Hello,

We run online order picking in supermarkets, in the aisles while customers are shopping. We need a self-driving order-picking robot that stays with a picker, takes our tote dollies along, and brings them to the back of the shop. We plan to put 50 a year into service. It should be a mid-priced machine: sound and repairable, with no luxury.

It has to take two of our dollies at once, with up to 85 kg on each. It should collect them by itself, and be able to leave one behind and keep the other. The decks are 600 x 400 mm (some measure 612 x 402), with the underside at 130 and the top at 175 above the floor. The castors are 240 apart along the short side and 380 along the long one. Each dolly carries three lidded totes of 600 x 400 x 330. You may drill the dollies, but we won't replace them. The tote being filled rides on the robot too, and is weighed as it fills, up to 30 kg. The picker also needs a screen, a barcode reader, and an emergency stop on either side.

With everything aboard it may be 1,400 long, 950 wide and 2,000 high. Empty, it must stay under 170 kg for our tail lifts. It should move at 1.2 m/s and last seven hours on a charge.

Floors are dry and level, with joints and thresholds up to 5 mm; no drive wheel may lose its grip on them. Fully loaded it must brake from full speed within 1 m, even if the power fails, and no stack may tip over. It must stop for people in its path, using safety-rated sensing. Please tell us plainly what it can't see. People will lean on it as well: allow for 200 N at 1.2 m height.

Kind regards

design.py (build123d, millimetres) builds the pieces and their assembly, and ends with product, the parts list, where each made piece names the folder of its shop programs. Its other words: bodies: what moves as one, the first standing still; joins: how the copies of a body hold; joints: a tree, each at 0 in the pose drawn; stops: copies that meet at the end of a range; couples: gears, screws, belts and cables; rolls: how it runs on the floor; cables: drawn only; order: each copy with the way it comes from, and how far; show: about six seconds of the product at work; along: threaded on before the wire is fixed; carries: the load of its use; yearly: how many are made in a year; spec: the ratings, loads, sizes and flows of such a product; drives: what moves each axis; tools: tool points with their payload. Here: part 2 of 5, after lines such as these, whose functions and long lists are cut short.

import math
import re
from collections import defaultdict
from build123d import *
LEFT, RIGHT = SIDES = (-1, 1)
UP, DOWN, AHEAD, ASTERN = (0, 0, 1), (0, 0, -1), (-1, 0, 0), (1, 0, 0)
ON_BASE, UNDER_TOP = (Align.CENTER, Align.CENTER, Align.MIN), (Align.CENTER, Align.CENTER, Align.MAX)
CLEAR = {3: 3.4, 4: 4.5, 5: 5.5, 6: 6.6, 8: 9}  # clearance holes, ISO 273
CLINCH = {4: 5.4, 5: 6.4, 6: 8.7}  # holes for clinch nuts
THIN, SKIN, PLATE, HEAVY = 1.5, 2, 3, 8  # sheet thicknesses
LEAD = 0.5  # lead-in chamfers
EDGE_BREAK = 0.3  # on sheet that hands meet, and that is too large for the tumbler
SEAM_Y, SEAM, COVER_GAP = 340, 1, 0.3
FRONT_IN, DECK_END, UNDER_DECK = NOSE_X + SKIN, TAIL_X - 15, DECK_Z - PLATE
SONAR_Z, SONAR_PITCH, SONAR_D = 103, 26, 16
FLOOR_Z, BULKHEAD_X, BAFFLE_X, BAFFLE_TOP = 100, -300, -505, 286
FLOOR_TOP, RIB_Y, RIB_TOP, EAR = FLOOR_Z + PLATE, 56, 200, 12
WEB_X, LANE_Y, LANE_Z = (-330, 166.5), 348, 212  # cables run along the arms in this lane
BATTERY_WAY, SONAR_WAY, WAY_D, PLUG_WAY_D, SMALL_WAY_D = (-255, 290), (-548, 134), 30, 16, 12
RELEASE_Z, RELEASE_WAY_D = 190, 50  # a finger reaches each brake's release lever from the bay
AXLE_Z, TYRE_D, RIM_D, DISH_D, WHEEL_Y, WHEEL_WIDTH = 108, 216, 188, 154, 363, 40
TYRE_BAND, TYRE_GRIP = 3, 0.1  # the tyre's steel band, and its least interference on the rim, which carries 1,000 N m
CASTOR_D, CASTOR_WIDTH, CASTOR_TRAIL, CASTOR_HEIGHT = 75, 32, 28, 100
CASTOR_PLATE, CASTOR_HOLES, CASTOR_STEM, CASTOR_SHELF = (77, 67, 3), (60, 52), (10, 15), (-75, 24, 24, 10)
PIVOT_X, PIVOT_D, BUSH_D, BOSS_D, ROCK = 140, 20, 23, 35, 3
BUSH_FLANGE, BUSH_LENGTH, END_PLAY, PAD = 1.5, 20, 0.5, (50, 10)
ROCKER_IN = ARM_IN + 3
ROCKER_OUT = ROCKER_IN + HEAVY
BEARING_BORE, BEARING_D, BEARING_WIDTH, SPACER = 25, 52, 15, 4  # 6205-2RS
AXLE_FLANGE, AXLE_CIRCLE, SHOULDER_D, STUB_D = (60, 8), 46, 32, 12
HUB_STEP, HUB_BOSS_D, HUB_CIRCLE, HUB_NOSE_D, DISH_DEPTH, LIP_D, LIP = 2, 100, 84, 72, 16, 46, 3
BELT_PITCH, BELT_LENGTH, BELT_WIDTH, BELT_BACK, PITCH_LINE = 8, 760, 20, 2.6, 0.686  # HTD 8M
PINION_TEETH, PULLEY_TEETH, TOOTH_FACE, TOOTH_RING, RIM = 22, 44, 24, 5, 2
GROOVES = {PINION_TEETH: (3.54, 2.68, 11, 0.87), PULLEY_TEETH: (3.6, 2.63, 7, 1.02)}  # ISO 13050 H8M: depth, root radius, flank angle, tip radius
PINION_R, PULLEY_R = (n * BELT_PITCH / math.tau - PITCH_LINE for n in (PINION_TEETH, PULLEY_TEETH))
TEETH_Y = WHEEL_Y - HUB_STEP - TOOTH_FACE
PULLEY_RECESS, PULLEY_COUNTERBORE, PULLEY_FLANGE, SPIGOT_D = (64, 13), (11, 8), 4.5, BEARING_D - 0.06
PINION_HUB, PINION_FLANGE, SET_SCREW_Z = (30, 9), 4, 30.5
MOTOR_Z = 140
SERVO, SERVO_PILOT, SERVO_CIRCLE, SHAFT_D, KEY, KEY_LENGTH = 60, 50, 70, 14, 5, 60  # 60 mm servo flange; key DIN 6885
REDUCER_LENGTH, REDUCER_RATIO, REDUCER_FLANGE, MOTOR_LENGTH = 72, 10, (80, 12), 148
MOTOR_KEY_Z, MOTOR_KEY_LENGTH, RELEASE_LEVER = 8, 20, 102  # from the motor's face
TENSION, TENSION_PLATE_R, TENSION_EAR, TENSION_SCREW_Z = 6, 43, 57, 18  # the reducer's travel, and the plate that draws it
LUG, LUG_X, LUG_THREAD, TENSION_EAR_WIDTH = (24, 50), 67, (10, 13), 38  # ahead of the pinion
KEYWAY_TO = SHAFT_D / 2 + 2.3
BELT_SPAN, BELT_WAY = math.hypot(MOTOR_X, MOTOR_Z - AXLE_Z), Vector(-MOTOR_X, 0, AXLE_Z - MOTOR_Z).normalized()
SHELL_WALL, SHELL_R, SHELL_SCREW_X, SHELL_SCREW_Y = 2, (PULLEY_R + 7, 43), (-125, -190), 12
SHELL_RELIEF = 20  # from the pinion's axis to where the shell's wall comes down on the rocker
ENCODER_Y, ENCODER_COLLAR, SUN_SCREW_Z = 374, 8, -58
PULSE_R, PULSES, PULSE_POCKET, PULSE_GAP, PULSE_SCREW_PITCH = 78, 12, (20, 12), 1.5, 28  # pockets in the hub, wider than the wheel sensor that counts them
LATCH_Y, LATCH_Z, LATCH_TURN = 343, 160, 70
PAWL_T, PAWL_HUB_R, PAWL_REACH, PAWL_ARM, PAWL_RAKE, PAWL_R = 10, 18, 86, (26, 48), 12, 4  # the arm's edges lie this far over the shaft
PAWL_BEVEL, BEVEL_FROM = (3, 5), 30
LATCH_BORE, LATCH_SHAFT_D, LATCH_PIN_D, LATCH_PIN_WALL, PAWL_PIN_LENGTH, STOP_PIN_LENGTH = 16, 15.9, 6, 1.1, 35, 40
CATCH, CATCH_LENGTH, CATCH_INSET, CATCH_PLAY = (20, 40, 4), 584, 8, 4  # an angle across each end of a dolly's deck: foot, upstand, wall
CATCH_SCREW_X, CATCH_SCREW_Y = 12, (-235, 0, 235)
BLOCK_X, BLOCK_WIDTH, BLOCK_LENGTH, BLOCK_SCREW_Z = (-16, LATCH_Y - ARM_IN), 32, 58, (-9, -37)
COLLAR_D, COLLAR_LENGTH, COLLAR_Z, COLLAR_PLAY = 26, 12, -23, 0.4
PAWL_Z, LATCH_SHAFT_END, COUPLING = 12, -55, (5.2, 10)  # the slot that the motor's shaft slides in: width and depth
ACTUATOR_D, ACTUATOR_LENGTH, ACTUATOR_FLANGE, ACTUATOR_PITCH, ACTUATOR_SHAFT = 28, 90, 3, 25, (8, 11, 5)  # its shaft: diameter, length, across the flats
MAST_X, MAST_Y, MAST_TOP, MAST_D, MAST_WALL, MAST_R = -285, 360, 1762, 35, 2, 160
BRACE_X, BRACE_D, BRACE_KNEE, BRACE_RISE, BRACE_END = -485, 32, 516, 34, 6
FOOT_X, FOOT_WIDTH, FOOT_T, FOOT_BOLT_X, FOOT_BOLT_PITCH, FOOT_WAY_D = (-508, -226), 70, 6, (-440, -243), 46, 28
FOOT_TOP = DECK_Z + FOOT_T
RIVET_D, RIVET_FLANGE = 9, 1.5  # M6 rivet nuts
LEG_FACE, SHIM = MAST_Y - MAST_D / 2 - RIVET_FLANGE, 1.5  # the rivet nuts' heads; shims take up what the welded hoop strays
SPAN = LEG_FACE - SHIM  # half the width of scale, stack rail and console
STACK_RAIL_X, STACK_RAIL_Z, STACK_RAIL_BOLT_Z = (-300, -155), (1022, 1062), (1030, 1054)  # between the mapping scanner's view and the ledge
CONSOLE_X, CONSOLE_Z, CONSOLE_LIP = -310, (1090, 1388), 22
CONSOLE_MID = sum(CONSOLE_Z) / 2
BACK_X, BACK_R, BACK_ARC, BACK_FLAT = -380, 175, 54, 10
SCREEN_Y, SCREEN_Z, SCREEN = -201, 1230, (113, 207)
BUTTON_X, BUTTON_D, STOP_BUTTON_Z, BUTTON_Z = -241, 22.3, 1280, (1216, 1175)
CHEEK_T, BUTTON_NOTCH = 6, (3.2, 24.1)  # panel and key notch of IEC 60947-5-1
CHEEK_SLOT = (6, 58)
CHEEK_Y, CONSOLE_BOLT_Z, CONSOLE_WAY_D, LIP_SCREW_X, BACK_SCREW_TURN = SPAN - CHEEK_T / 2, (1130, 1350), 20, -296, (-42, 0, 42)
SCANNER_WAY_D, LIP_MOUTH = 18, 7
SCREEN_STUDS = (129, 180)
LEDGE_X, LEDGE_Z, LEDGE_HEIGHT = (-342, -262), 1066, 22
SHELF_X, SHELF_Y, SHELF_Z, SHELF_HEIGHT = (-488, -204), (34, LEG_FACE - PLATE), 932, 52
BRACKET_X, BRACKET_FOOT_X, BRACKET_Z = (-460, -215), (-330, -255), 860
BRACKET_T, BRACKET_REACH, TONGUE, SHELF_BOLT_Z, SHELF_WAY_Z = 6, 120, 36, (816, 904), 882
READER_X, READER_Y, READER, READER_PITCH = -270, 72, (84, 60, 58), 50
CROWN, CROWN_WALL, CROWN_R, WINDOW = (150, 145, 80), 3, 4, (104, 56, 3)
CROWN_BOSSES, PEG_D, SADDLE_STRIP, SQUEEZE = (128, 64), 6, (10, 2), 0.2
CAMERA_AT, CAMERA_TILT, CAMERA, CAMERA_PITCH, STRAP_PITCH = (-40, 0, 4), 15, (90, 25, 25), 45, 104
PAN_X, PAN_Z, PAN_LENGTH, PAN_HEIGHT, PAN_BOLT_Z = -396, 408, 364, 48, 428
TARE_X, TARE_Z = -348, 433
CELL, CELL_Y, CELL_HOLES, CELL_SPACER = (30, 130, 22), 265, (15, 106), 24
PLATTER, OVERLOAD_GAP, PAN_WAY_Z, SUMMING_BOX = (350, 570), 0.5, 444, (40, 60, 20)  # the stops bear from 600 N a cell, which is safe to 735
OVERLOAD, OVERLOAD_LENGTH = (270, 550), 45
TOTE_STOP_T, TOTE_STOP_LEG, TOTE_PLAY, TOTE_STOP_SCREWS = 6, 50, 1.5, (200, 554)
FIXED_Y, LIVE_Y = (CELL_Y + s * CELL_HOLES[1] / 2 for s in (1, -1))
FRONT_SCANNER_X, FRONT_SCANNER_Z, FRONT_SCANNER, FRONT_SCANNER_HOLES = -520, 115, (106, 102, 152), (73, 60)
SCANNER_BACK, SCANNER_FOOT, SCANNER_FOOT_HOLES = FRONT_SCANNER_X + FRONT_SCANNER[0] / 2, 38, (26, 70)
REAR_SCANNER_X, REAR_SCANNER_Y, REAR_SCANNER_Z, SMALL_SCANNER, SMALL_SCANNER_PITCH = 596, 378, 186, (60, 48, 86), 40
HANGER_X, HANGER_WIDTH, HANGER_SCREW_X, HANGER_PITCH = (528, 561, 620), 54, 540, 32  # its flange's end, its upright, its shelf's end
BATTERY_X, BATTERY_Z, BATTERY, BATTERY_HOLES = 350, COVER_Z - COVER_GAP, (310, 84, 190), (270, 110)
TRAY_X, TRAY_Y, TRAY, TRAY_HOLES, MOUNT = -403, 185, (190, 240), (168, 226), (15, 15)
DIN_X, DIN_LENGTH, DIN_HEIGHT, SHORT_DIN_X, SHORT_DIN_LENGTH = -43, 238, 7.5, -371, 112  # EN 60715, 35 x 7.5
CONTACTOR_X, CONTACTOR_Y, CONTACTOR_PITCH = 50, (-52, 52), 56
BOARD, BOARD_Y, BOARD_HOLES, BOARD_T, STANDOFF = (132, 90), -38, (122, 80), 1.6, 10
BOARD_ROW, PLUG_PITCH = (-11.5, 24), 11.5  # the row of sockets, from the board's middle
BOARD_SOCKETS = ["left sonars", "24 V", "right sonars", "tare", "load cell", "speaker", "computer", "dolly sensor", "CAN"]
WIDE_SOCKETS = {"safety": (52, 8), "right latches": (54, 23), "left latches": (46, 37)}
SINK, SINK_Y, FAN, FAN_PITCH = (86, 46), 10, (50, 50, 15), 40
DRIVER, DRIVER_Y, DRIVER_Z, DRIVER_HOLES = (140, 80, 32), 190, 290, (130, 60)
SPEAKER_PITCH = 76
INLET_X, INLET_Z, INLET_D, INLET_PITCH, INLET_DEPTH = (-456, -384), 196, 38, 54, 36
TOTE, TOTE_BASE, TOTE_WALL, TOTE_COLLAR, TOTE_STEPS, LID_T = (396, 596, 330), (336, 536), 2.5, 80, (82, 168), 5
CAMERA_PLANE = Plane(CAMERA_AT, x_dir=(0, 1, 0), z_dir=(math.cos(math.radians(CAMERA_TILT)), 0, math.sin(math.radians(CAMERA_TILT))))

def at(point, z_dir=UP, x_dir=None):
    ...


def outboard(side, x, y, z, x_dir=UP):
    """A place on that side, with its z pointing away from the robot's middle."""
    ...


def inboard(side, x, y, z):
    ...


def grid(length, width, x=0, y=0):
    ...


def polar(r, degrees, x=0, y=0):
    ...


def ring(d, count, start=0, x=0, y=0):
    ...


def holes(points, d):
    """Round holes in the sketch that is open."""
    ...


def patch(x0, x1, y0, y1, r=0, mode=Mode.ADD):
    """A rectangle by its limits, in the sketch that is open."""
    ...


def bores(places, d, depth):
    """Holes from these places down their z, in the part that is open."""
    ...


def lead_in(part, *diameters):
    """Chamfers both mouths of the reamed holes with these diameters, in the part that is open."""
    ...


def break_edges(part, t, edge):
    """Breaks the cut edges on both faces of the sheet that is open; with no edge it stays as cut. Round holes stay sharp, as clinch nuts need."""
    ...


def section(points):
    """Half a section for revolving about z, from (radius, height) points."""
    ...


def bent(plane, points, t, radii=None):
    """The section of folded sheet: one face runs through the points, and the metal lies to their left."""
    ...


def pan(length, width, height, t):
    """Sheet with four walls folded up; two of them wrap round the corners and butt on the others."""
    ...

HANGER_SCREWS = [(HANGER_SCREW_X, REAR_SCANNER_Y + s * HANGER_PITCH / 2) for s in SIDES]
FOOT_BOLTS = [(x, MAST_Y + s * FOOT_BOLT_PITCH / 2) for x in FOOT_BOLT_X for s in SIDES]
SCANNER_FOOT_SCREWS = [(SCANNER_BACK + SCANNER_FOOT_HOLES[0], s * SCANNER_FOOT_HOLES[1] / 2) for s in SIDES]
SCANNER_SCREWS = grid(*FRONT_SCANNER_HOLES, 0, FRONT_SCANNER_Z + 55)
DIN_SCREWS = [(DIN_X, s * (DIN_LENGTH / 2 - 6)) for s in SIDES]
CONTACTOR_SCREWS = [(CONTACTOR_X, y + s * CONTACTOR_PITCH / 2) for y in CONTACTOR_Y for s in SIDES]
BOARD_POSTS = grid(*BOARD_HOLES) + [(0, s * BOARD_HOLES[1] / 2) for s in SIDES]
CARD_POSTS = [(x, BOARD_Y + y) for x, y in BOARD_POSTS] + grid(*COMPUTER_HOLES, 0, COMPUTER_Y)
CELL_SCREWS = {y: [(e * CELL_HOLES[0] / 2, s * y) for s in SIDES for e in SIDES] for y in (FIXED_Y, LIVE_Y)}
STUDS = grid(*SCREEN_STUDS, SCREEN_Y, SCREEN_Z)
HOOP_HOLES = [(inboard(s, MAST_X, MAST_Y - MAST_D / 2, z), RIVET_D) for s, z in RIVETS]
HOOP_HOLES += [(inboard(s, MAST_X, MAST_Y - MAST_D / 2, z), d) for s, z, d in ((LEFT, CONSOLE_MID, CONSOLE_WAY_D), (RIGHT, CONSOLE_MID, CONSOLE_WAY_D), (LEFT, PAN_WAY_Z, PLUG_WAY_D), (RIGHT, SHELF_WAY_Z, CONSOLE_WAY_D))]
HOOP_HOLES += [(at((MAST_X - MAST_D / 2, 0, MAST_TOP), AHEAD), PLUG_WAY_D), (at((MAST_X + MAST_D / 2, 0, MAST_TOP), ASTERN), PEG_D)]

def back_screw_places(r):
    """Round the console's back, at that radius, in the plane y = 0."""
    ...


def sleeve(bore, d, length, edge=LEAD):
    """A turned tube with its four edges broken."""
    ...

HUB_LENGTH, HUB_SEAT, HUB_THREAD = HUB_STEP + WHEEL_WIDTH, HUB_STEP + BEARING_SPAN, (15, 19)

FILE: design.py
def make_wheel_hub():
    rim, nose = RIM_D / 2, HUB_SEAT + LIP
    with BuildPart() as part:
        revolve(section([(BEARING_D / 2 + LEAD, 0), (HUB_BOSS_D / 2, 0), (HUB_BOSS_D / 2, HUB_STEP), (rim - 1, HUB_STEP), (rim, HUB_STEP + 1), (rim, HUB_LENGTH - 1), (rim - 1, HUB_LENGTH),
                         (DISH_D / 2, HUB_LENGTH), (DISH_D / 2, HUB_LENGTH - DISH_DEPTH), (HUB_NOSE_D / 2, HUB_LENGTH - DISH_DEPTH), (HUB_NOSE_D / 2, nose), (LIP_D / 2, nose),
                         (LIP_D / 2, HUB_SEAT), (BEARING_D / 2, HUB_SEAT), (BEARING_D / 2, LEAD)]), Axis.Z)
        bores([at((x, y, 0), DOWN) for x, y in ring(HUB_CIRCLE, 6)], 6, HUB_THREAD[0])
        bores([at((x, y, HUB_STEP), DOWN) for x, y in ring(2 * PULSE_R, PULSES)], *PULSE_POCKET)
    return part.part


def make_inner_spacer():
    return sleeve(BEARING_BORE + 0.2, SHOULDER_D, SPACER, 0.3)


def make_outer_spacer():
    return sleeve(LIP_D, BEARING_D - 0.2, SPACER, 0.3)


def groove(r, teeth):
    """Half a tooth space on the x axis: its root, both ends of its flank, and where the tip's radius meets the rim."""
    depth, root_r, flare, tip_r = GROOVES[teeth]
    along, across = Vector(polar(1, flare)), Vector(polar(1, flare + 90))
    foot = Vector(r - depth + root_r, 0) + across * root_r
    centre = foot + across * tip_r
    flank = math.sqrt((r - tip_r) ** 2 - centre.dot(across) ** 2) - centre.dot(along)
    return Vector(r - depth, 0), foot, foot + along * flank, (centre + along * flank).normalized() * r


def tooth_ring(r, teeth, z):
    """A pulley's HTD 8M teeth, on a ring that reaches into its core."""
    _, root_r, _, tip_r = GROOVES[teeth]
    _, *upper = groove(r, teeth)
    space = [Vector(p.X, -p.Y) for p in upper[::-1]] + upper
    with BuildSketch(Plane.XY.offset(z)) as rim:
        with BuildLine():
            for k in range(teeth):
                points = [p.rotate(Axis.Z, 360 * k / teeth) for p in [*space, space[0].rotate(Axis.Z, 360 / teeth)]]
                for a, b, radius in zip(points, points[1:], (-tip_r, 0, root_r, 0, -tip_r, -r)):
                    RadiusArc(a, b, radius) if radius else Line(a, b)
        make_face()
        Circle(r - TOOTH_RING - 1, mode=Mode.SUBTRACT)
    return rim.sketch


def make_wheel_pulley():
    """Its spigot centres in the hub and holds the bearings in."""
    face, spigot, core = RIM + TOOTH_FACE, SPIGOT_D / 2, PULLEY_R - TOOTH_RING
    with BuildPart() as part:
        revolve(section([(PULLEY_RECESS[0] / 2, 0), (PULLEY_R + PULLEY_FLANGE, 0), (PULLEY_R + PULLEY_FLANGE, RIM), (core, RIM), (core, face), (spigot, face), (spigot, face + HUB_STEP - LEAD),
                         (spigot - LEAD, face + HUB_STEP), (LIP_D / 2, face + HUB_STEP), (LIP_D / 2, PULLEY_RECESS[1]), (PULLEY_RECESS[0] / 2, PULLEY_RECESS[1])]), Axis.Z)
        extrude(tooth_ring(PULLEY_R, PULLEY_TEETH, RIM), amount=TOOTH_FACE, dir=UP)
        with Locations(*[at((x, y, 0), DOWN) for x, y in ring(HUB_CIRCLE, 6)]):
            CounterBoreHole(CLEAR[6] / 2, PULLEY_COUNTERBORE[0] / 2, PULLEY_COUNTERBORE[1])
    return part.part


def make_pinion():
    back, end, core = TOOTH_FACE + RIM, TOOTH_FACE + RIM + PINION_HUB[1], PINION_R - TOOTH_RING
    with BuildPart() as part:
        revolve(section([(SHAFT_D / 2 + LEAD, 0), (core, 0), (core, TOOTH_FACE), (PINION_R + PINION_FLANGE, TOOTH_FACE), (PINION_R + PINION_FLANGE, back), (PINION_HUB[0] / 2, back),
                         (PINION_HUB[0] / 2, end - LEAD), (PINION_HUB[0] / 2 - LEAD, end), (SHAFT_D / 2, end), (SHAFT_D / 2, LEAD)]), Axis.Z)
        extrude(tooth_ring(PINION_R, PINION_TEETH, 0), amount=TOOTH_FACE, dir=UP)
        with BuildSketch():
            patch(0, KEYWAY_TO, -KEY / 2, KEY / 2)
        extrude(amount=end, mode=Mode.SUBTRACT)
        bores([at((-PINION_HUB[0] / 2, 0, SET_SCREW_Z), AHEAD)], 4, PINION_HUB[0] / 2)
    return part.part


def belt_run(large_r, small_r):
    """The outline round both pulleys at these radii: the wheel's is at the origin, the pinion along -x."""
    lap = math.degrees(math.acos((large_r - small_r) / BELT_SPAN))
    large = [polar(large_r, 180 + turn) for turn in (lap, 180, -lap)]
    small = [polar(small_r, 180 + turn, -BELT_SPAN) for turn in (-lap, 0, lap)]
    with BuildSketch() as run:
        with BuildLine():
            ThreePointArc(*large)
            Line(large[-1], small[0])
            ThreePointArc(*small)
            Line(small[-1], large[0])
        make_face()
    return run.sketch


def belt_shell(hand):
    """Half of the case round belt and pulleys, against fingers and wrapping film. Each rocker takes one of each hand."""
    width, collar, screws = WHEEL_Y + 1 + SHELL_WALL - ROCKER_OUT, PINION_HUB[0] + 10, [(x, hand * SHELL_SCREW_Y) for x in SHELL_SCREW_X]
    with BuildPart() as part:
        with BuildSketch():
            add(belt_run(*(r + SHELL_WALL for r in SHELL_R)))
            holes([(0, 0)], AXLE_FLANGE[0] + 6)
            holes([(-BELT_SPAN, 0)], collar)
            holes(screws, CLEAR[4])
        extrude(amount=width)
        with BuildSketch(Plane((-BELT_SPAN, 0, width))):  # covers the pinion's hub up to the encoder
            Circle(collar / 2 + SHELL_WALL)
            Circle(collar / 2, mode=Mode.SUBTRACT)
        extrude(amount=ENCODER_Y + ENCODER_COLLAR - 1 - ROCKER_OUT - width)
        split(bisect_by=Plane((0, hand * SEAM / 2, 0), z_dir=(0, hand, 0)))
        with BuildSketch(Plane.XY.offset(SHELL_WALL)):
            add(belt_run(*SHELL_R))
        extrude(amount=width - 2 * SHELL_WALL, mode=Mode.SUBTRACT)
        with BuildSketch(Plane((-BELT_SPAN, 0, 0))):  # clears the tension plate, and ends the wall square
            Circle(TENSION_PLATE_R + (TENSION + 1) / 2)
            Rectangle(2 * SHELL_RELIEF, 2 * SHELL_R[0])
        extrude(amount=PLATE + 0.5, mode=Mode.SUBTRACT)
        bores([(x, y, width) for x, y in screws], 9, SHELL_WALL)
        bores([(0, 0, width)], TYRE_D + 8, SHELL_WALL + 2)
    return part.part


def make_belt_shell_a():
    return belt_shell(1)


def make_belt_shell_b():
    return belt_shell(-1)


# ---------------------------------------------------------------- latches: a pawl on each side turns down behind a catch on a dolly's deck
# The dolly pulls along the shaft, so it can't turn a pawl, and the collar takes the pull; the motor's shaft slides in its slot and takes none.
# Without power the motor's brake holds the pawl, and slips under a hand's 35 N at its tip.

PAWL_PIN_TURN = -LATCH_TURN / 2  # square to the stop pin, which stands upright at half the turn


def pawl_blank():
    """Reaches inboard along x, cranked over the dolly's deck; y is up."""
    (low, high), back = PAWL_ARM, polar(PAWL_HUB_R, 180 + PAWL_PIN_TURN)
    shoulder = back[0] - (high - back[1]) * math.tan(math.radians(PAWL_PIN_TURN))
    with BuildPart() as part:
        with BuildSketch() as side:
            Polygon((0, 0), (PAWL_HUB_R, 0), (PAWL_HUB_R, low), (PAWL_REACH, low), (PAWL_REACH - PAWL_RAKE, high), (shoulder, high), back, align=None)
            fillet(side.vertices().filter_by_position(Axis.Y, low - 1, high + 1), PAWL_R)
            Circle(PAWL_HUB_R)
            holes([(0, 0)], LATCH_BORE)
        extrude(amount=PAWL_T / 2, both=True)
        lead_in(part, LATCH_BORE)
    return part.part


def make_pawl():
    """Its bevels find the way down past a catch that stands off its place."""
    (deep, wide), low, top = PAWL_BEVEL, PAWL_ARM[0], PAWL_T / 2
    with BuildPart() as part:
        add(pawl_blank())
        with BuildSketch(Plane.YZ.offset(BEVEL_FROM)):
            for s in SIDES:
                Polygon(*[(low, s * (top - deep)), (low + wide, s * top), (low, s * top)][::s], align=None)
        extrude(amount=PAWL_REACH, mode=Mode.SUBTRACT)
        bores([at((*polar(PAWL_HUB_R, PAWL_PIN_TURN), 0), (*polar(1, PAWL_PIN_TURN), 0))], LATCH_PIN_D, 2 * PAWL_HUB_R + 1)
    return part.part


def make_dolly_catch():
    """Its heel lies on the y axis. The pawls pull at its upstand, and its foot keeps the tote in place."""
    foot, upstand, wall = CATCH
    with BuildPart() as part:
        with BuildSketch(Plane.XZ):
            patch(0, foot, 0, wall)
            patch(0, wall, 0, upstand)
        extrude(amount=CATCH_LENGTH / 2, both=True)
        bores([(CATCH_SCREW_X, y, wall) for y in CATCH_SCREW_Y], CLEAR[6], wall)
    return part.part


LATCH_SHAFT_TIP = PAWL_Z + PAWL_T / 2
LATCH_PIN_HOLES = [(COLLAR_Z, 90), (PAWL_Z, 0)]


def make_latch_shaft():
    r = LATCH_SHAFT_D / 2
    with BuildPart() as part:
        with Locations((0, 0, LATCH_SHAFT_END)):
            Cylinder(r, LATCH_SHAFT_TIP - LATCH_SHAFT_END, align=ON_BASE)
        chamfer(part.edges().filter_by(GeomType.CIRCLE), LEAD)
        bores([at((*polar(r, turn), z), (*polar(1, turn), 0)) for z, turn in LATCH_PIN_HOLES], LATCH_PIN_D, LATCH_SHAFT_D)
        with Locations((0, 0, LATCH_SHAFT_END)):
            Box(LATCH_BORE, *COUPLING, align=ON_BASE, mode=Mode.SUBTRACT)
    return part.part


def make_latch_collar():
    with BuildPart() as part:
        add(sleeve(LATCH_BORE, COLLAR_D, COLLAR_LENGTH))
        bores([at((0, COLLAR_D / 2, COLLAR_LENGTH / 2), (0, 1, 0))], LATCH_PIN_D, COLLAR_D)
    return part.part


BLOCK_THREAD, FLANGE_THREAD, COLLAR_SLOT = (10.5, 12.5), (7, 9), COLLAR_LENGTH + COLLAR_PLAY
SLOT_FLOOR = round(Vector(polar(1, LATCH_TURN / 2)).dot(Vector(LATCH_PIN_D / 2, STOP_PIN_LENGTH / 2 - LATCH_PIN_D / 10)), 1)
ACTUATOR_SCREWS = grid(ACTUATOR_PITCH, ACTUATOR_PITCH)[::3]


def make_latch_block():
    """Bears the shaft on both sides of its collar; x is toward the rail. The collar's pin meets the slot's floor at both ends of the turn."""
    with BuildPart() as part:
        with BuildSketch():
            patch(*BLOCK_X, -BLOCK_WIDTH / 2, BLOCK_WIDTH / 2)
            holes([(0, 0)], LATCH_BORE)
        extrude(amount=-BLOCK_LENGTH)
        lead_in(part, LATCH_BORE)
        with BuildSketch(Plane.XZ):
            patch(BLOCK_X[0], SLOT_FLOOR, COLLAR_Z - COLLAR_SLOT / 2, COLLAR_Z + COLLAR_SLOT / 2)
        extrude(amount=BLOCK_WIDTH / 2, both=True, mode=Mode.SUBTRACT)
        bores([at((BLOCK_X[1], 0, z), ASTERN) for z in BLOCK_SCREW_Z], 5, BLOCK_THREAD[0])
        bores([at((x, y, -BLOCK_LENGTH), DOWN) for x, y in ACTUATOR_SCREWS], 3, FLANGE_THREAD[0])
    return part.part


# ---------------------------------------------------------------- mast: welded stainless tube

def tube(path, d):
    with BuildSketch(Plane(path @ 0, z_dir=path % 0)) as wall:
        Circle(d / 2)
        Circle(d / 2 - MAST_WALL, mode=Mode.SUBTRACT)
    return wall.sketch


def make_hoop():
    with BuildPart() as part:
        with BuildLine() as path:
            FilletPolyline(*[(MAST_X, s * MAST_Y, z) for s, z in ((LEFT, FOOT_TOP), (LEFT, MAST_TOP), (RIGHT, MAST_TOP), (RIGHT, FOOT_TOP))], radius=MAST_R)
        sweep(tube(path.wire(), MAST_D), path.wire())
        for place, d in HOOP_HOLES:
            bores([place], d, MAST_D / 3)
    return part.part


BRACE_REACH = MAST_X - BRACE_X - BRACE_END
BRACE_TOP = BRACE_KNEE + BRACE_REACH * math.tan(math.radians(BRACE_RISE))
COPE_D = MAST_D + 0.4


def brace(side):
    with BuildPart() as part:
        with BuildLine() as path:
            FilletPolyline((BRACE_X, 0, FOOT_TOP), (BRACE_X, 0, BRACE_KNEE), (BRACE_X + BRACE_REACH, 0, BRACE_TOP), radius=MAST_R)
        sweep(tube(path.wire(), BRACE_D), path.wire())
        bores([(MAST_X, 0, BRACE_TOP + BRACE_D)], COPE_D, 3 * BRACE_D)
        bores([inboard(side, BRACE_X, -BRACE_D / 2, PAN_BOLT_Z)], RIVET_D, BRACE_D / 3)
    return part.part


def make_brace_left():
    return brace(LEFT)


def make_brace_right():
    return brace(RIGHT)


def make_mast_foot():
    with BuildPart() as part:
        with BuildSketch():
            patch(*FOOT_X, -FOOT_WIDTH / 2, FOOT_WIDTH / 2, 20)
            holes([(MAST_X, 0)], FOOT_WAY_D)
            holes([(BRACE_X, 0)], 8)  # vents the brace
            holes([(x, y - MAST_Y) for x, y in FOOT_BOLTS], CLEAR[8])
        extrude(amount=FOOT_T)
    return part.part


LEDGE_MID = sum(LEDGE_X) / 2


def make_ledge(edge=EDGE_BREAK):
    """The mast's cross member under the console; the mapping scanner hangs from it."""
    with BuildPart() as part:
        add(pan(LEDGE_X[1] - LEDGE_X[0], 2 * MAST_Y - MAST_D, LEDGE_HEIGHT, THIN))
        bores([(LIP_SCREW_X - LEDGE_MID, s * SMALL_SCANNER_PITCH / 2, THIN) for s in SIDES], CLEAR[3], THIN)
        bores([(LIP_SCREW_X - LEDGE_MID, 0, THIN)], SCANNER_WAY_D, THIN)  # the scanner's plug passes
        break_edges(part, THIN, edge)
    return part.part


SHELF_MID = (sum(SHELF_X) / 2, sum(SHELF_Y) / 2)
READER_SCREWS = [(READER_X + s * READER_PITCH / 2, READER_Y) for s in SIDES]


def make_shelf(edge=EDGE_BREAK):
    with BuildPart() as part:
        add(pan(SHELF_X[1] - SHELF_X[0], SHELF_Y[1] - SHELF_Y[0], SHELF_HEIGHT, PLATE))
        bores([(x - SHELF_MID[0], y - SHELF_MID[1], PLATE) for x, y in READER_SCREWS], CLEAR[4], PLATE)
        break_edges(part, PLATE, edge)
    return part.part


def make_stack_rail(edge=EDGE_BREAK):
    """Catches the front stack by its top tote, if it leans forward in a stop."""
    (front, rear), (low, high) = STACK_RAIL_X, STACK_RAIL_Z
    with BuildPart() as part:
        extrude(bent(Plane.XY.offset(low), [(front, -SPAN), (rear, -SPAN), (rear, SPAN), (front, SPAN)], HEAVY, [2 * HEAVY, 2 * HEAVY]), amount=high - low)
        bores([outboard(s, MAST_X, SPAN, z) for s in SIDES for z in STACK_RAIL_BOLT_Z], CLEAR[6], HEAVY)
        break_edges(part, HEAVY, edge)
    return part.part


def make_shelf_bracket():
    shoulder, low = SHELF_Z - 36, SHELF_BOLT_Z[0] - TONGUE / 2
    with BuildPart() as part:
        extrude(bent(Plane.YZ.offset(BRACKET_X[0]), [(LEG_FACE, low), (LEG_FACE, SHELF_Z), (LEG_FACE - BRACKET_REACH, SHELF_Z)], BRACKET_T, [2 * BRACKET_T]), amount=BRACKET_X[1] - BRACKET_X[0])
        with BuildSketch(Plane.XZ.offset(-LEG_FACE)):
            patch(*BRACKET_X, low, shoulder)
            Polygon((BRACKET_FOOT_X[0], BRACKET_Z), (BRACKET_FOOT_X[1], BRACKET_Z), (BRACKET_X[1], shoulder), (BRACKET_X[0], shoulder), align=None, mode=Mode.SUBTRACT)
            patch(MAST_X - TONGUE / 2, MAST_X + TONGUE / 2, low + 2, shoulder, 10, Mode.SUBTRACT)  # a tongue down the leg spreads the screws
        extrude(amount=BRACKET_T, mode=Mode.SUBTRACT)
        bores([outboard(RIGHT, MAST_X, LEG_FACE, z) for z in SHELF_BOLT_Z], CLEAR[6], BRACKET_T)
        bores([outboard(RIGHT, MAST_X, LEG_FACE, SHELF_WAY_Z)], CONSOLE_WAY_D, BRACKET_T)  # the reader's plug passes
    return part.part


# ---------------------------------------------------------------- console and crown

def make_console_front(edge=EDGE_BREAK):
    (low, high), lip = CONSOLE_Z, CONSOLE_X + CONSOLE_LIP
    with BuildPart() as part:
        extrude(bent(Plane.XZ, [(lip, high), (CONSOLE_X, high), (CONSOLE_X, low), (lip, low)], SKIN), amount=SPAN, both=True)
        with BuildSketch(Plane.YZ.offset(CONSOLE_X)):
            with Locations((SCREEN_Y, SCREEN_Z)):
                RectangleRounded(SCREEN[0] + 0.6, SCREEN[1] + 0.6, 2)
            with Locations(*STUDS):  # flush studs, filled and painted over
                Circle(1.5)
        extrude(amount=SKIN, mode=Mode.SUBTRACT)
        bores([at((LIP_SCREW_X, s * CHEEK_Y, z), way) for s in SIDES for z, way in ((high, UP), (low, DOWN))], CLEAR[3], SKIN)
        with BuildSketch(Plane.XY.offset(low)):  # open to the edge, so that the scanner's lead is laid in
            with Locations((LIP_SCREW_X, 0)):
                Circle(SMALL_WAY_D / 2)
            patch(LIP_SCREW_X, lip, -LIP_MOUTH / 2, LIP_MOUTH / 2)
        extrude(amount=SKIN, mode=Mode.SUBTRACT)
        break_edges(part, SKIN, edge)
    return part.part


EDGE_THREAD = (8, 10)
CHEEK_EDGE_HOLES = [at((LIP_SCREW_X, 0, CONSOLE_Z[0] + SKIN), DOWN), at((LIP_SCREW_X, 0, CONSOLE_Z[1] - SKIN), UP), *back_screw_places(BACK_R - SKIN - 0.1)]


def make_console_cheek():
    front = CONSOLE_X + SKIN
    with BuildPart() as part:
        with BuildSketch(Plane.XZ) as side:
            with Locations((BACK_X, CONSOLE_MID)):
                Circle(BACK_R - SKIN - 0.1)
            patch(front, 0, CONSOLE_Z[0] + SKIN, CONSOLE_Z[1] - SKIN, 3, Mode.INTERSECT)
            patch(CONSOLE_X - 10, front + CHEEK_SLOT[0], CONSOLE_MID - CHEEK_SLOT[1] / 2, CONSOLE_MID + CHEEK_SLOT[1] / 2, 3, Mode.SUBTRACT)
            for z in (STOP_BUTTON_Z, *BUTTON_Z):
                holes([(BUTTON_X, z)], BUTTON_D)
                patch(BUTTON_X - BUTTON_NOTCH[0] / 2, BUTTON_X + BUTTON_NOTCH[0] / 2, z, z + BUTTON_NOTCH[1] - BUTTON_D / 2, mode=Mode.SUBTRACT)
            holes([(MAST_X, z) for z in CONSOLE_BOLT_Z], CLEAR[6])
            holes([(MAST_X, CONSOLE_MID)], CONSOLE_WAY_D)
        extrude(amount=CHEEK_T / 2, both=True)
        bores(CHEEK_EDGE_HOLES, 3, EDGE_THREAD[0])
    return part.part


def make_console_back(edge=EDGE_BREAK):
    with BuildPart() as part:
        with BuildSketch(Plane.XZ):
            with Locations((BACK_X, CONSOLE_MID)):
                Circle(BACK_R)
                Circle(BACK_R - SKIN, mode=Mode.SUBTRACT)
            Polygon((BACK_X, CONSOLE_MID), *[polar(2 * BACK_R, s * BACK_ARC, BACK_X, CONSOLE_MID) for s in SIDES], align=None, mode=Mode.INTERSECT)
            for s in SIDES:  # the rolls leave each end flat
                with Locations(Location(polar(BACK_R - SKIN / 2, s * BACK_ARC, BACK_X, CONSOLE_MID), s * (BACK_ARC + 90))):
                    Rectangle(BACK_FLAT, SKIN, align=(Align.MIN, Align.CENTER))
        extrude(amount=SPAN + SEAM, both=True)
        bores([Pos(0, s * CHEEK_Y, 0) * place for s in SIDES for place in back_screw_places(BACK_R + 1)], CLEAR[3], 2 * SKIN)
        break_edges(part, SKIN, edge)
    return part.part


def crown_half(way):
    """Half of the box round the top of the hoop: way is -1 for the front, 1 for the rear. The halves close on each other, and squeeze two rubber strips."""
    length, width, height = CROWN
    with BuildPart() as part:
        Box(length, width, height)
        fillet(part.edges(), CROWN_R)
        Box(length - 10, width - 2 * CROWN_WALL, height - 2 * CROWN_WALL, mode=Mode.SUBTRACT)
        with BuildSketch(Plane.YZ):  # screw bosses
            with Locations(*grid(*CROWN_BOSSES)):
                Circle(6.5)
        extrude(amount=length / 2 - CROWN_R, both=True)
        with Locations(*[at((0, s * (width / 2 - 1), 0), (0, s, 0)) for s in SIDES]):  # saddles
            Cylinder(MAST_D / 2 + 6, 12, align=UNDER_TOP)
        bores([at((0, width, 0), (0, 1, 0))], MAST_D + 2 * SADDLE_STRIP[1] * (1 - SQUEEZE), 2 * width)
        split(bisect_by=Plane((0, 0, 0), z_dir=(way, 0, 0)))  # the joint between the halves
    return part.part


def make_crown_front():
    with BuildPart() as part:
        add(crown_half(-1))
        for more, depth in ((1, WINDOW[2]), (-8, 10)):
            with BuildSketch(Plane.YZ.offset(-CROWN[0] / 2)):
                RectangleRounded(WINDOW[0] + more, WINDOW[1] + more, 3)
            extrude(amount=depth, mode=Mode.SUBTRACT)
        with BuildSketch(CAMERA_PLANE):  # lugs that tilt the camera down at the path
            for s in SIDES:
                patch(s * (STRAP_PITCH / 2 - 6), s * (CROWN[1] / 2 - 1), -7, 7)
        extrude(amount=-10)
        bores([Location(CAMERA_PLANE) * Pos(s * STRAP_PITCH / 2, 0) for s in SIDES], 4, 8)  # M3 inserts
        bores([at((0, y, z), ASTERN) for y, z in grid(*CROWN_BOSSES)], 5, 12)  # M4 inserts
    return part.part


CROWN_SCREW_X = 8


def make_crown_rear():
    with BuildPart() as part:
        add(crown_half(1))
        with Locations(at((CROWN[0] / 2 - 1, 0, 0), ASTERN)):  # a peg in the tube keeps the box level
            Cylinder(6, CROWN[0] / 2 - MAST_D / 2 - 1.5, align=UNDER_TOP)
            Cylinder(PEG_D / 2 - 0.2, CROWN[0] / 2 - MAST_D / 2 + 3, align=UNDER_TOP)
        with Locations(*[at((CROWN[0] / 2, y, z), ASTERN) for y, z in grid(*CROWN_BOSSES)]):
            CounterBoreHole(CLEAR[4] / 2, 4, CROWN[0] / 2 - CROWN_SCREW_X)
    return part.part


def make_crown_window():
    with BuildPart() as part:
        with BuildSketch():
            RectangleRounded(*WINDOW[:2], 3)
        extrude(amount=WINDOW[2])
    return part.part


def make_camera_strap():
    with BuildPart() as part:
        with BuildSketch():
            RectangleRounded(STRAP_PITCH + 12, 22, 4)
            holes([(s * pitch / 2, 0) for pitch in (CAMERA_PITCH, STRAP_PITCH) for s in SIDES], CLEAR[3])
            holes([(0, 0)], 12)
        extrude(amount=SKIN)
    return part.part


# ---------------------------------------------------------------- scale: a load cell under each end of the platter, fixed beside the pan's end wall

def make_scale_pan(edge=EDGE_BREAK):
    with BuildPart() as part:
        add(pan(PAN_LENGTH, 2 * SPAN, PAN_HEIGHT, PLATE))
        bores([outboard(s, x - PAN_X, SPAN, PAN_BOLT_Z - PAN_Z) for s in SIDES for x in (BRACE_X, MAST_X)], CLEAR[6], PLATE)
        bores([outboard(LEFT, TARE_X - PAN_X, SPAN, TARE_Z - PAN_Z)], 16.2, PLATE)
        bores([outboard(LEFT, MAST_X - PAN_X, SPAN, PAN_WAY_Z - PAN_Z)], PLUG_WAY_D, PLATE)
        bores([(x, y, PLATE) for x, y in CELL_SCREWS[FIXED_Y] + grid(*OVERLOAD)], CLEAR[6], PLATE)
        break_edges(part, PLATE, edge)
    return part.part


PLATTER_SINK_D = 13.5


def make_platter():
    with BuildPart() as part:
        with BuildSketch():
            RectangleRounded(*PLATTER, 12)
        extrude(amount=-HEAVY)
        with Locations(*CELL_SCREWS[LIVE_Y]):
            CounterSinkHole(CLEAR[6] / 2, PLATTER_SINK_D / 2, counter_sink_angle=90)
        bores(grid(*TOTE_STOP_SCREWS), 4, HEAVY)
    return part.part


def make_tote_stop():
    """Keeps one end of the tote on the platter, clear of the pan's walls."""
    x, y = (size / 2 + TOTE_PLAY for size in TOTE_BASE)
    with BuildPart() as part:
        with BuildSketch():
            patch(-x - TOTE_STOP_T, x + TOTE_STOP_T, PLATTER[1] / 2 - TOTE_STOP_LEG, PLATTER[1] / 2, 3)
            patch(-x, x, 0, y, 10, Mode.SUBTRACT)
            holes(grid(*TOTE_STOP_SCREWS)[1::2], CLEAR[4])
        extrude(amount=TOTE_STOP_T)
    return part.part


def make_cell_spacer():
    with BuildPart() as part:
        with BuildSketch():
            RectangleRounded(CELL[0], CELL_SPACER, 2)
            holes([(s * CELL_HOLES[0] / 2, 0) for s in SIDES], CLEAR[6])
        extrude(amount=PLATE)
    return part.part


# ---------------------------------------------------------------- brackets and control unit

def make_scanner_bracket():
    with BuildPart() as part:
        extrude(bent(Plane.XZ, [(SCANNER_BACK, BAFFLE_TOP), (SCANNER_BACK, FLOOR_TOP), (SCANNER_BACK + SCANNER_FOOT, FLOOR_TOP)], PLATE), amount=RIB_Y - 6, both=True)
        bores([at((SCANNER_BACK, y, z), AHEAD) for y, z in SCANNER_SCREWS], CLEAR[5], PLATE)
        bores([at((SCANNER_BACK, 0, LANE_Z), AHEAD)], WAY_D, PLATE)
        with BuildSketch(Plane.XY.offset(FLOOR_TOP)):  # slots, to square the scanner
            with Locations(*SCANNER_FOOT_SCREWS):
                SlotCenterToCenter(3, CLEAR[5])
        extrude(amount=PLATE, mode=Mode.SUBTRACT)
    return part.part

def make_scanner_hanger():
    """Hangs under the deck; the scanner's plug goes in from below."""
    flange, upright, shelf = HANGER_X
    with BuildPart() as part:
        extrude(bent(Plane.XZ, [(shelf, REAR_SCANNER_Z), (upright, REAR_SCANNER_Z), (upright, UNDER_DECK), (flange, UNDER_DECK)], PLATE), amount=HANGER_WIDTH / 2, both=True)
        bores([(x, y - REAR_SCANNER_Y, UNDER_DECK) for x, y in HANGER_SCREWS], CLINCH[5], PLATE)
        bores([(REAR_SCANNER_X, s * SMALL_SCANNER_PITCH / 2, REAR_SCANNER_Z) for s in SIDES], CLEAR[3], PLATE)
        bores([(REAR_SCANNER_X, 0, REAR_SCANNER_Z)], SCANNER_WAY_D, PLATE)
    return part.part


def tray(*patterns):
    with BuildPart() as part:
        with BuildSketch():
            RectangleRounded(*TRAY, 6)
            holes(grid(*TRAY_HOLES), CLEAR[4])
            for points, d in patterns:
                holes(points, d)
        extrude(amount=PLATE)
    return part.part


def make_power_plate():
    return tray((DIN_SCREWS + CONTACTOR_SCREWS, CLINCH[4]))


def make_control_plate():
    return tray((CARD_POSTS, 4.2))  # M3 clinch standoffs


def socket_x(name, row, pitch):
    return (row.index(name) - (len(row) - 1) / 2) * pitch


def board_socket(name):
    return WIDE_SOCKETS.get(name) or (BOARD_ROW[0] + socket_x(name, BOARD_SOCKETS, PLUG_PITCH), BOARD_ROW[1])


def make_control_board():
    with BuildPart() as part:
        with BuildSketch():
            Rectangle(*BOARD)
            holes(BOARD_POSTS, 3.2)
        extrude(amount=BOARD_T)
    return part.part


# ---------------------------------------------------------------- bought: tyres and castors, and the drive units

def make_tyre():
    with BuildPart() as part:
        with BuildSketch(Plane.XZ) as band:
            patch(RIM_D / 2 + TYRE_BAND, TYRE_D / 2, 0, WHEEL_WIDTH)
            fillet(band.vertices().group_by(Axis.X)[-1], 7)
        revolve(axis=Axis.Z)
    return part.part


def make_tyre_band():
    with BuildPart() as part:
        Cylinder(RIM_D / 2 + TYRE_BAND, WHEEL_WIDTH, align=ON_BASE)
        Hole((RIM_D - TYRE_GRIP) / 2)
    return part.part


def make_bearing_inner():
    return sleeve(BEARING_BORE, 33.6, BEARING_WIDTH, 0.3)


def make_bearing_outer():
    return sleeve(34.2, BEARING_D, BEARING_WIDTH, 0.3)


def make_axle_nut():
    with BuildPart() as part:
        revolve(section([(BEARING_BORE / 2, 0), (16, 0), (19, 1.7), (19, 7), (BEARING_BORE / 2, 7)]), Axis.Z)
        with PolarLocations(19, 4):
            Box(4, 5, 14, mode=Mode.SUBTRACT)
    return part.part


def make_pivot_bush():
    bore = PIVOT_D / 2 + 0.01
    with BuildPart() as part:
        revolve(section([(bore, BUSH_FLANGE), (bore, -BUSH_LENGTH), (BUSH_D / 2 - LEAD, -BUSH_LENGTH), (BUSH_D / 2, 1 - BUSH_LENGTH), (BUSH_D / 2, 0), (15, 0), (15, BUSH_FLANGE)]), Axis.Z)
    return part.part


def make_belt():
    # lies on the pulleys' tips without its teeth
    with BuildPart() as part:
        with BuildSketch():
            add(belt_run(PULLEY_R + BELT_BACK, PINION_R + BELT_BACK))
            add(belt_run(PULLEY_R + 0.02, PINION_R + 0.02), mode=Mode.SUBTRACT)
        extrude(amount=BELT_WIDTH / 2, both=True)
    return part.part


FLANGE_SCREWS, OUTPUT_SCREWS, CARRIER_D = ring(SERVO_CIRCLE, 4, 45), ring(SERVO_CIRCLE, 4), 30


def make_reducer_housing():
    with BuildPart() as part:
        with BuildSketch(Plane.XY.offset(-REDUCER_LENGTH)):
            RectangleRounded(SERVO, SERVO, 4)
        extrude(amount=24)
        Cylinder(REDUCER_FLANGE[0] / 2, REDUCER_FLANGE[1], align=UNDER_TOP)
        Cylinder(SERVO / 2 - 1, REDUCER_LENGTH, align=UNDER_TOP)
        Cylinder(SERVO_PILOT / 2, 4, align=ON_BASE)
        Hole(CARRIER_D / 2 + 0.1)
        bores([at((0, 0, -REDUCER_LENGTH), DOWN)], SERVO_PILOT + 0.05, 4)
        bores([at((-SERVO, 0, SUN_SCREW_Z), AHEAD)], 8, SERVO)  # reaches the input hub's screw
        bores([(x, y, 0) for x, y in OUTPUT_SCREWS], CLEAR[5], REDUCER_FLANGE[1])
        bores([at((x, y, -REDUCER_LENGTH), DOWN) for x, y in FLANGE_SCREWS], 4, 12)
    return part.part


KEY_Y = TEETH_Y + 2


def key_seat(z, length, width=KEY):
    """A key's outline on the floor of its seat, from z up the shaft."""
    with BuildSketch(Plane.YZ.offset(SHAFT_D / 2 - 3)) as seat:
        with Locations((0, z + length / 2)):
            SlotOverall(length, width, rotation=90)
    return seat.sketch


def make_reducer_output():
    with BuildPart() as part:
        Cylinder(CARRIER_D / 2, 28, align=UNDER_TOP)
        Cylinder(9, TEETH_Y - ROCKER_IN, align=ON_BASE)
        Cylinder(SHAFT_D / 2 - 0.01, 80, align=ON_BASE)
        extrude(key_seat(KEY_Y - ROCKER_IN - 0.1, KEY_LENGTH + 0.2), amount=KEY, mode=Mode.SUBTRACT)
    return part.part


def make_reducer_sun():
    with BuildPart() as part:
        with Locations((0, 0, -28.1)):
            Cylinder(CARRIER_D / 2, 37.9, align=UNDER_TOP)
        with BuildSketch(Plane.XY.offset(-66)):
            Circle(SHAFT_D / 2)
            patch(0, KEYWAY_TO, -KEY / 2, KEY / 2)
        extrude(amount=26, mode=Mode.SUBTRACT)
        bores([at((-CARRIER_D / 2, 0, SUN_SCREW_Z), AHEAD)], 4, CARRIER_D / 2)
    return part.part


def make_key(length):
    with BuildPart() as part:
        extrude(key_seat(0, length, KEY - 0.02), amount=KEY)
    return part.part


MOTOR_PLUGS, PLUG_TOP = (70, 134), SERVO / 2 + 12


def make_motor_stator():
    """Flange, windings, brake and commutation encoder, one behind the other; x is up."""
    with BuildPart() as part:
        with BuildSketch():
            RectangleRounded(SERVO, SERVO, 4)
            holes(FLANGE_SCREWS, CLEAR[4])
        extrude(amount=-8)
        for z, length, size in ((-8, 80, SERVO), (-88, 34, SERVO - 1), (-122, MOTOR_LENGTH - 122, SERVO - 4)):
            with BuildSketch(Plane.XY.offset(z)) as shell:
                Rectangle(size, size)
                chamfer(shell.vertices(), 17)
            extrude(amount=-length)
        Cylinder(SERVO_PILOT / 2, 3, align=ON_BASE)
        with Locations(*[at((PLUG_TOP, 0, -z), ASTERN) for z in MOTOR_PLUGS]):
            Cylinder(8, 16, align=UNDER_TOP)
        with Locations(at((RELEASE_Z - MOTOR_Z + 4, 0, -RELEASE_LEVER), ASTERN)):  # the brake's release lever
            Cylinder(3, 28, align=UNDER_TOP)
            Cylinder(7, 10, align=UNDER_TOP)
        bores([(0, 0, 3)], SHAFT_D + 0.2, MOTOR_LENGTH - 3)
        bores([(0, 0, -14)], 33, 68)
        bores([(0, 0, -100)], 45, 7)
    return part.part


def make_motor_rotor():
    with BuildPart() as part:
        for top, d, length in ((30, SHAFT_D, MOTOR_LENGTH + 22), (-15, 32, 66), (-101, 44, 5)):  # shaft, magnets, brake disc
            with Locations((0, 0, top)):
                Cylinder(d / 2, length, align=UNDER_TOP)
        extrude(key_seat(MOTOR_KEY_Z - 0.1, MOTOR_KEY_LENGTH + 0.2), amount=KEY, mode=Mode.SUBTRACT)
    return part.part


ENCODER_D, PULSE_SENSOR_D, PULSE_FOOT = 60, 12, 4


def make_encoder_body():
    """Its torque arm lies along x."""
    with BuildPart() as part:
        with Locations((0, 0, ENCODER_COLLAR)):
            Cylinder(ENCODER_D / 2, ENCODER_D / 2, align=ON_BASE)
        fillet(part.edges().sort_by(Axis.Z)[-1], 3)
        with BuildSketch(Plane.XY.offset(ENCODER_COLLAR)):
            patch(20, LUG_X + 9, -8, 8, 3)
            with Locations((LUG_X, 0)):
                SlotCenterToCenter(TENSION, CLEAR[4], mode=Mode.SUBTRACT)
        extrude(amount=1)
        bores([at((0, 0, 0), DOWN)], 24.2, 34)
    return part.part


def make_encoder_hub():
    with BuildPart() as part:
        with BuildSketch():
            Circle(12)
            holes([(0, 0)], SHAFT_D)
            patch(0, KEYWAY_TO, -KEY / 2, KEY / 2, mode=Mode.SUBTRACT)
        extrude(amount=33)
        bores([at((-12, 0, ENCODER_COLLAR / 2), AHEAD)], 4, 12)
    return part.part


def make_wheel_sensor():
    with BuildPart() as part:
        with BuildSketch():
            SlotOverall(PULSE_SCREW_PITCH + 12, PULSE_SENSOR_D + 2)
            holes([(s * PULSE_SCREW_PITCH / 2, 0) for s in SIDES], CLEAR[4])
        extrude(amount=PULSE_FOOT)
        Cylinder(PULSE_SENSOR_D / 2, WHEEL_Y - PULSE_GAP - ROCKER_OUT, align=ON_BASE)
    return part.part


def swivel_head():
    """A castor's upper race and kingpin; the kingpin's head takes a spanner."""
    with BuildPart() as part:
        Cylinder(22, 8, align=UNDER_TOP)
        Cylinder(6, 15.2, align=UNDER_TOP)
        with BuildSketch(Plane.XY.offset(-15.1)):
            RegularPolygon(8.5, 6, major_radius=False)
        extrude(amount=-4)
    return part.part


def make_castor_plate():
    with BuildPart() as part:
        with BuildSketch():
            RectangleRounded(*CASTOR_PLATE[:2], 7)
            holes(grid(*CASTOR_HOLES), CLEAR[6])
        extrude(amount=-CASTOR_PLATE[2])
        add(swivel_head())
    return part.part


def make_castor_stem():
    with BuildPart() as part:
        add(swivel_head())
        Cylinder(CASTOR_STEM[0] / 2, CASTOR_STEM[1], align=ON_BASE)
    return part.part


CASTOR_AXLE = (CASTOR_TRAIL, CASTOR_D / 2 - CASTOR_HEIGHT)


def make_castor_fork():
    x, z = CASTOR_AXLE
    with BuildPart() as part:
        with BuildSketch(Plane.XZ) as side:
            Polygon((-21, -8.05), (-21, -20), (x - 8, z - 9), (x + 11, z - 9), (23, -20), (23, -8.05), align=None)
            fillet(side.vertices().group_by(Axis.Y)[0], 7)
        extrude(amount=CASTOR_WIDTH / 2 + 3, both=True)
        with Locations((0, 0, -15)):
            Box(100, CASTOR_WIDTH + 1, 100, align=UNDER_TOP, mode=Mode.SUBTRACT)
        Hole(6.05)
        with BuildSketch(Plane.XZ):
            with Locations((x, z)):
                Circle(7)
        extrude(amount=CASTOR_WIDTH / 2 + 4.5, both=True)
        with Locations(at((x, 0, z), (0, 1, 0))):
            Cylinder(12, CASTOR_WIDTH + 1, mode=Mode.SUBTRACT)
            Cylinder(4, CASTOR_WIDTH + 2)
    return part.part


def make_castor_wheel():
    with BuildPart() as part:
        Cylinder(CASTOR_D / 2, CASTOR_WIDTH)
        fillet(part.edges().filter_by(GeomType.CIRCLE), 6)
        Hole(4.04)
    return part.part


def make_buffer(d, height, stud, length, socket=0):
    """Rubber on a stud that points down; some have a tapped hole on top."""
    with BuildPart() as part:
        Cylinder(d / 2, height, align=ON_BASE)
        chamfer(part.edges().sort_by(Axis.Z)[-1], LEAD)
        Cylinder(stud / 2, length, align=UNDER_TOP)
        if socket:
            bores([(0, 0, height)], stud, socket)
    return part.part


def make_actuator_case():
    with BuildPart() as part:
        with BuildSketch():
            RectangleRounded(BLOCK_WIDTH, BLOCK_WIDTH, 2)
            holes(ACTUATOR_SCREWS, CLEAR[3])
        extrude(amount=-ACTUATOR_FLANGE)
        Cylinder(ACTUATOR_D / 2, ACTUATOR_LENGTH, align=UNDER_TOP)
        Cylinder(LATCH_SHAFT_D / 2, 2, align=ON_BASE)  # pilot
        bores([(0, 0, 2)], ACTUATOR_SHAFT[0] + 0.05, 22)
    return part.part


def make_actuator_shaft():
    d, length, across = ACTUATOR_SHAFT
    with BuildPart() as part:
        with Locations((0, 0, length)):
            Cylinder(d / 2 - 0.01, length + 19.9, align=UNDER_TOP)
        with Locations(*[(0, s * (across + d) / 2, length) for s in SIDES]):
            Box(d, d, length - 2, align=UNDER_TOP, mode=Mode.SUBTRACT)
    return part.part


# ---------------------------------------------------------------- bought: sensors and electrics

HOOD = 36


def make_front_scanner():
    length, width, height = FRONT_SCANNER
    with BuildPart() as part:
        Box(length, width, height - HOOD, align=ON_BASE)
        fillet(part.edges().filter_by(Axis.Z).group_by(Axis.X)[0], 40)
        bores([at((length / 2, y, z - FRONT_SCANNER_Z), ASTERN) for y, z in SCANNER_SCREWS], 5, 9)
        with Locations(at((length / 2, 0, LANE_Z - FRONT_SCANNER_Z), ASTERN)):  # recess round the plug
            Cylinder(18, 3, align=UNDER_TOP, mode=Mode.SUBTRACT)
            Cylinder(7, 16)
    return part.part


def make_hood(low_d, high_d, height):
    """A scanner's dark optics cover."""
    with BuildPart() as part:
        revolve(section([(0, 0), (low_d / 2, 0), (high_d / 2, height - 10), (high_d / 2, height - 4), (high_d / 2 - 4, height), (0, height)]), Axis.Z)
    return part.part


def make_small_scanner():
    with BuildPart() as part:
        Box(SMALL_SCANNER[0], SMALL_SCANNER[0], SMALL_SCANNER[1], align=ON_BASE)
        fillet(part.edges().filter_by(Axis.Z), 8)
        bores([at((0, s * SMALL_SCANNER_PITCH / 2, 0), DOWN) for s in SIDES], 3, 7)
    return part.part


SONAR = (48, 22, 14)


def make_sonar():
    with BuildPart() as part:
        Box(*SONAR, align=UNDER_TOP)
        with GridLocations(SONAR_PITCH, 0, 2, 1):
            Cylinder(SONAR_D / 2, SKIN + 0.5, align=ON_BASE)
    return part.part


def make_camera():
    with BuildPart() as part:
        with BuildSketch():
            SlotOverall(*CAMERA[:2])
        extrude(amount=-CAMERA[2])
        bores([at((x, 0, -CAMERA[2]), DOWN) for x in (-32, -10, 18, 32)], 9, 1)
        bores([(s * CAMERA_PITCH / 2, 0, 0) for s in SIDES], 3, 6)
    return part.part


def make_screen():
    with BuildPart() as part:
        with BuildSketch(Plane.YZ):
            RectangleRounded(*SCREEN, 2)
        extrude(amount=-SKIN)
        with BuildSketch(Plane.YZ):
            RectangleRounded(SCREEN_STUDS[0] + 12, SCREEN[1] + 12, 4)
            holes(grid(*SCREEN_STUDS), CLEAR[3])
        extrude(amount=2)
        with BuildSketch(Plane.YZ):
            RectangleRounded(SCREEN[0] + 4, SCREEN[1] + 4, 4)
        extrude(amount=20)
    return part.part


BARREL_D, BARREL, TARE_BARREL = 22, 42, 22


def button_key():
    """The lug that keeps a 22 mm button from turning, in the part that is open."""
    with Locations((BARREL_D / 2, 0, 0)):
        Box(3, BUTTON_NOTCH[0] - 0.4, 2, align=UNDER_TOP)


def make_stop_button():
    with BuildPart() as part:
        revolve(section([(0, -BARREL), (BARREL_D / 2, -BARREL), (BARREL_D / 2, 0), (15, 0), (15, 10), (10, 12), (10, 19), (20, 21), (20, 29), (14, 33), (0, 34)]), Axis.Z)
        button_key()
    return part.part


def make_button(barrel_d, barrel, d, height):
    with BuildPart() as part:
        revolve(section([(0, -barrel), (barrel_d / 2, -barrel), (barrel_d / 2, 0), (d / 2, 0), (d / 2, height - 1), (d / 2 - 1, height), (d / 2 - 3, height), (d / 2 - 3, height - 1), (0, height - 1)]), Axis.Z)
        if barrel_d == BARREL_D:
            button_key()
    return part.part


def inlet_flange():
    with BuildPart() as part:
        with BuildSketch():
            RectangleRounded(INLET_PITCH + 14, 46, 8)
            holes([(s * INLET_PITCH / 2, 0) for s in SIDES], CLEAR[4])
        extrude(amount=4)
        Cylinder(INLET_D / 2, INLET_DEPTH, align=UNDER_TOP)
    return part.part


def make_isolator():
    """Its knob lies in a recess."""
    with BuildPart() as part:
        add(inlet_flange())
        bores([(0, 0, 4)], 34, 16)
        with Locations((0, 0, -12)):
            Cylinder(14, 4, align=ON_BASE)
            Box(28, 7, 15, align=ON_BASE)
    return part.part


def make_charging_socket():
    """Its three contacts are sleeves, deep in holes that no finger enters."""
    with BuildPart() as part:
        add(inlet_flange())
        bores([(0, 0, 4)], 28, 8)
        bores([(x, y, -4) for x, y in ring(14, 3)], 4.5, 18)
    return part.part


def make_charging_flap():
    with BuildPart() as part:
        Cylinder(17, 3, align=ON_BASE)
        with Locations((19, 0, 0)):  # its sprung hinge
            Box(6, 20, 4, align=ON_BASE)
    return part.part


BATTERY_POLE, POLE_LENGTH = 40, 14


def make_battery():
    """Tapped on both faces, so that it stands the same way up in either arm."""
    length, width, height = BATTERY
    with BuildPart() as part:
        Box(length, width, height)
        fillet(part.edges().filter_by(Axis.Y), 5)
        bores([at((x, s * width / 2, z), (0, s, 0)) for s in SIDES for x, z in grid(*BATTERY_HOLES)], 6, 12)
        with Locations(*[at((-length / 2, 0, z), AHEAD) for z in (-BATTERY_POLE, 0, BATTERY_POLE)]):  # minus, the CAN plug, and plus on top
            Cylinder(9, POLE_LENGTH, align=ON_BASE)
    return part.part


DRIVER_PLUGS, SPEAKER_D = (20, 50), 62


def make_driver():
    length, height, depth = DRIVER
    with BuildPart() as part:
        with BuildSketch():
            RectangleRounded(length, height, 3)
            holes(grid(*DRIVER_HOLES), CLEAR[4])
        extrude(amount=5)
        Box(length - 24, height, depth - 8, align=ON_BASE)
        with GridLocations(0, DRIVER_PLUGS[1], 1, 2):  # plug rows
            Box(length - 36, 14, depth, align=ON_BASE)
    return part.part


def make_speaker():
    with BuildPart() as part:
        with BuildSketch():
            SlotOverall(SPEAKER_PITCH + 14, 18)
            holes([(s * SPEAKER_PITCH / 2, 0) for s in SIDES], CLEAR[4])
        extrude(amount=5)
        Cylinder(SPEAKER_D / 2, 26, align=ON_BASE)
        with Locations((0, 0, 26)):
            Cone(8, 27, 8, align=UNDER_TOP, mode=Mode.SUBTRACT)
    return part.part


CONTACTOR_D, CONTACTOR_TOP, CONTACTOR_STUDS = 42, 66, 24


def make_contactor():
    with BuildPart() as part:
        with BuildSketch():
            SlotOverall(CONTACTOR_PITCH + 14, 20, rotation=90)
            holes([(0, s * CONTACTOR_PITCH / 2) for s in SIDES], CLEAR[4])
        extrude(amount=4)
        Cylinder(CONTACTOR_D / 2, CONTACTOR_TOP - 10, align=ON_BASE)
        with GridLocations(0, CONTACTOR_STUDS, 1, 2):
            Cylinder(5, CONTACTOR_TOP, align=ON_BASE)
    return part.part


def make_din_rail(length):
    with BuildPart() as part:
        with BuildSketch(Plane.XZ):
            patch(-17.5, 17.5, DIN_HEIGHT - 1, DIN_HEIGHT)
            patch(-13.5, 13.5, 0, DIN_HEIGHT)
            patch(-12.5, 12.5, 1, DIN_HEIGHT, mode=Mode.SUBTRACT)
        extrude(amount=length / 2, both=True)
        bores([(0, s * (length / 2 - 6), 1) for s in SIDES], CLEAR[4], 1)
    return part.part


TERMINAL = (35, 21)  # from the rail's middle, and under the module's top


def make_din_module(width, height, poles):
    """Clips on the rail, and has a step of terminals at each end."""
    step = height - TERMINAL[1] + 3
    with BuildPart() as part:
        with BuildSketch(Plane.XZ):
            patch(-45, 45, 4, step)
            patch(-24, 24, 4, height)
            patch(-17.6, 17.6, DIN_HEIGHT - 1.05, DIN_HEIGHT, mode=Mode.SUBTRACT)
            patch(-15.5, 15.5, 4, DIN_HEIGHT, mode=Mode.SUBTRACT)
        extrude(amount=width / 2 - 0.2, both=True)
        bores([(s * TERMINAL[0], (k - (poles - 1) / 2) * width / poles, step) for s in SIDES for k in range(poles)], min(9, width / poles - 2), 3)
    return part.part


COMPUTER_TOP, FAN_SCREWS = 18, grid(FAN_PITCH, FAN_PITCH, 0, SINK_Y)
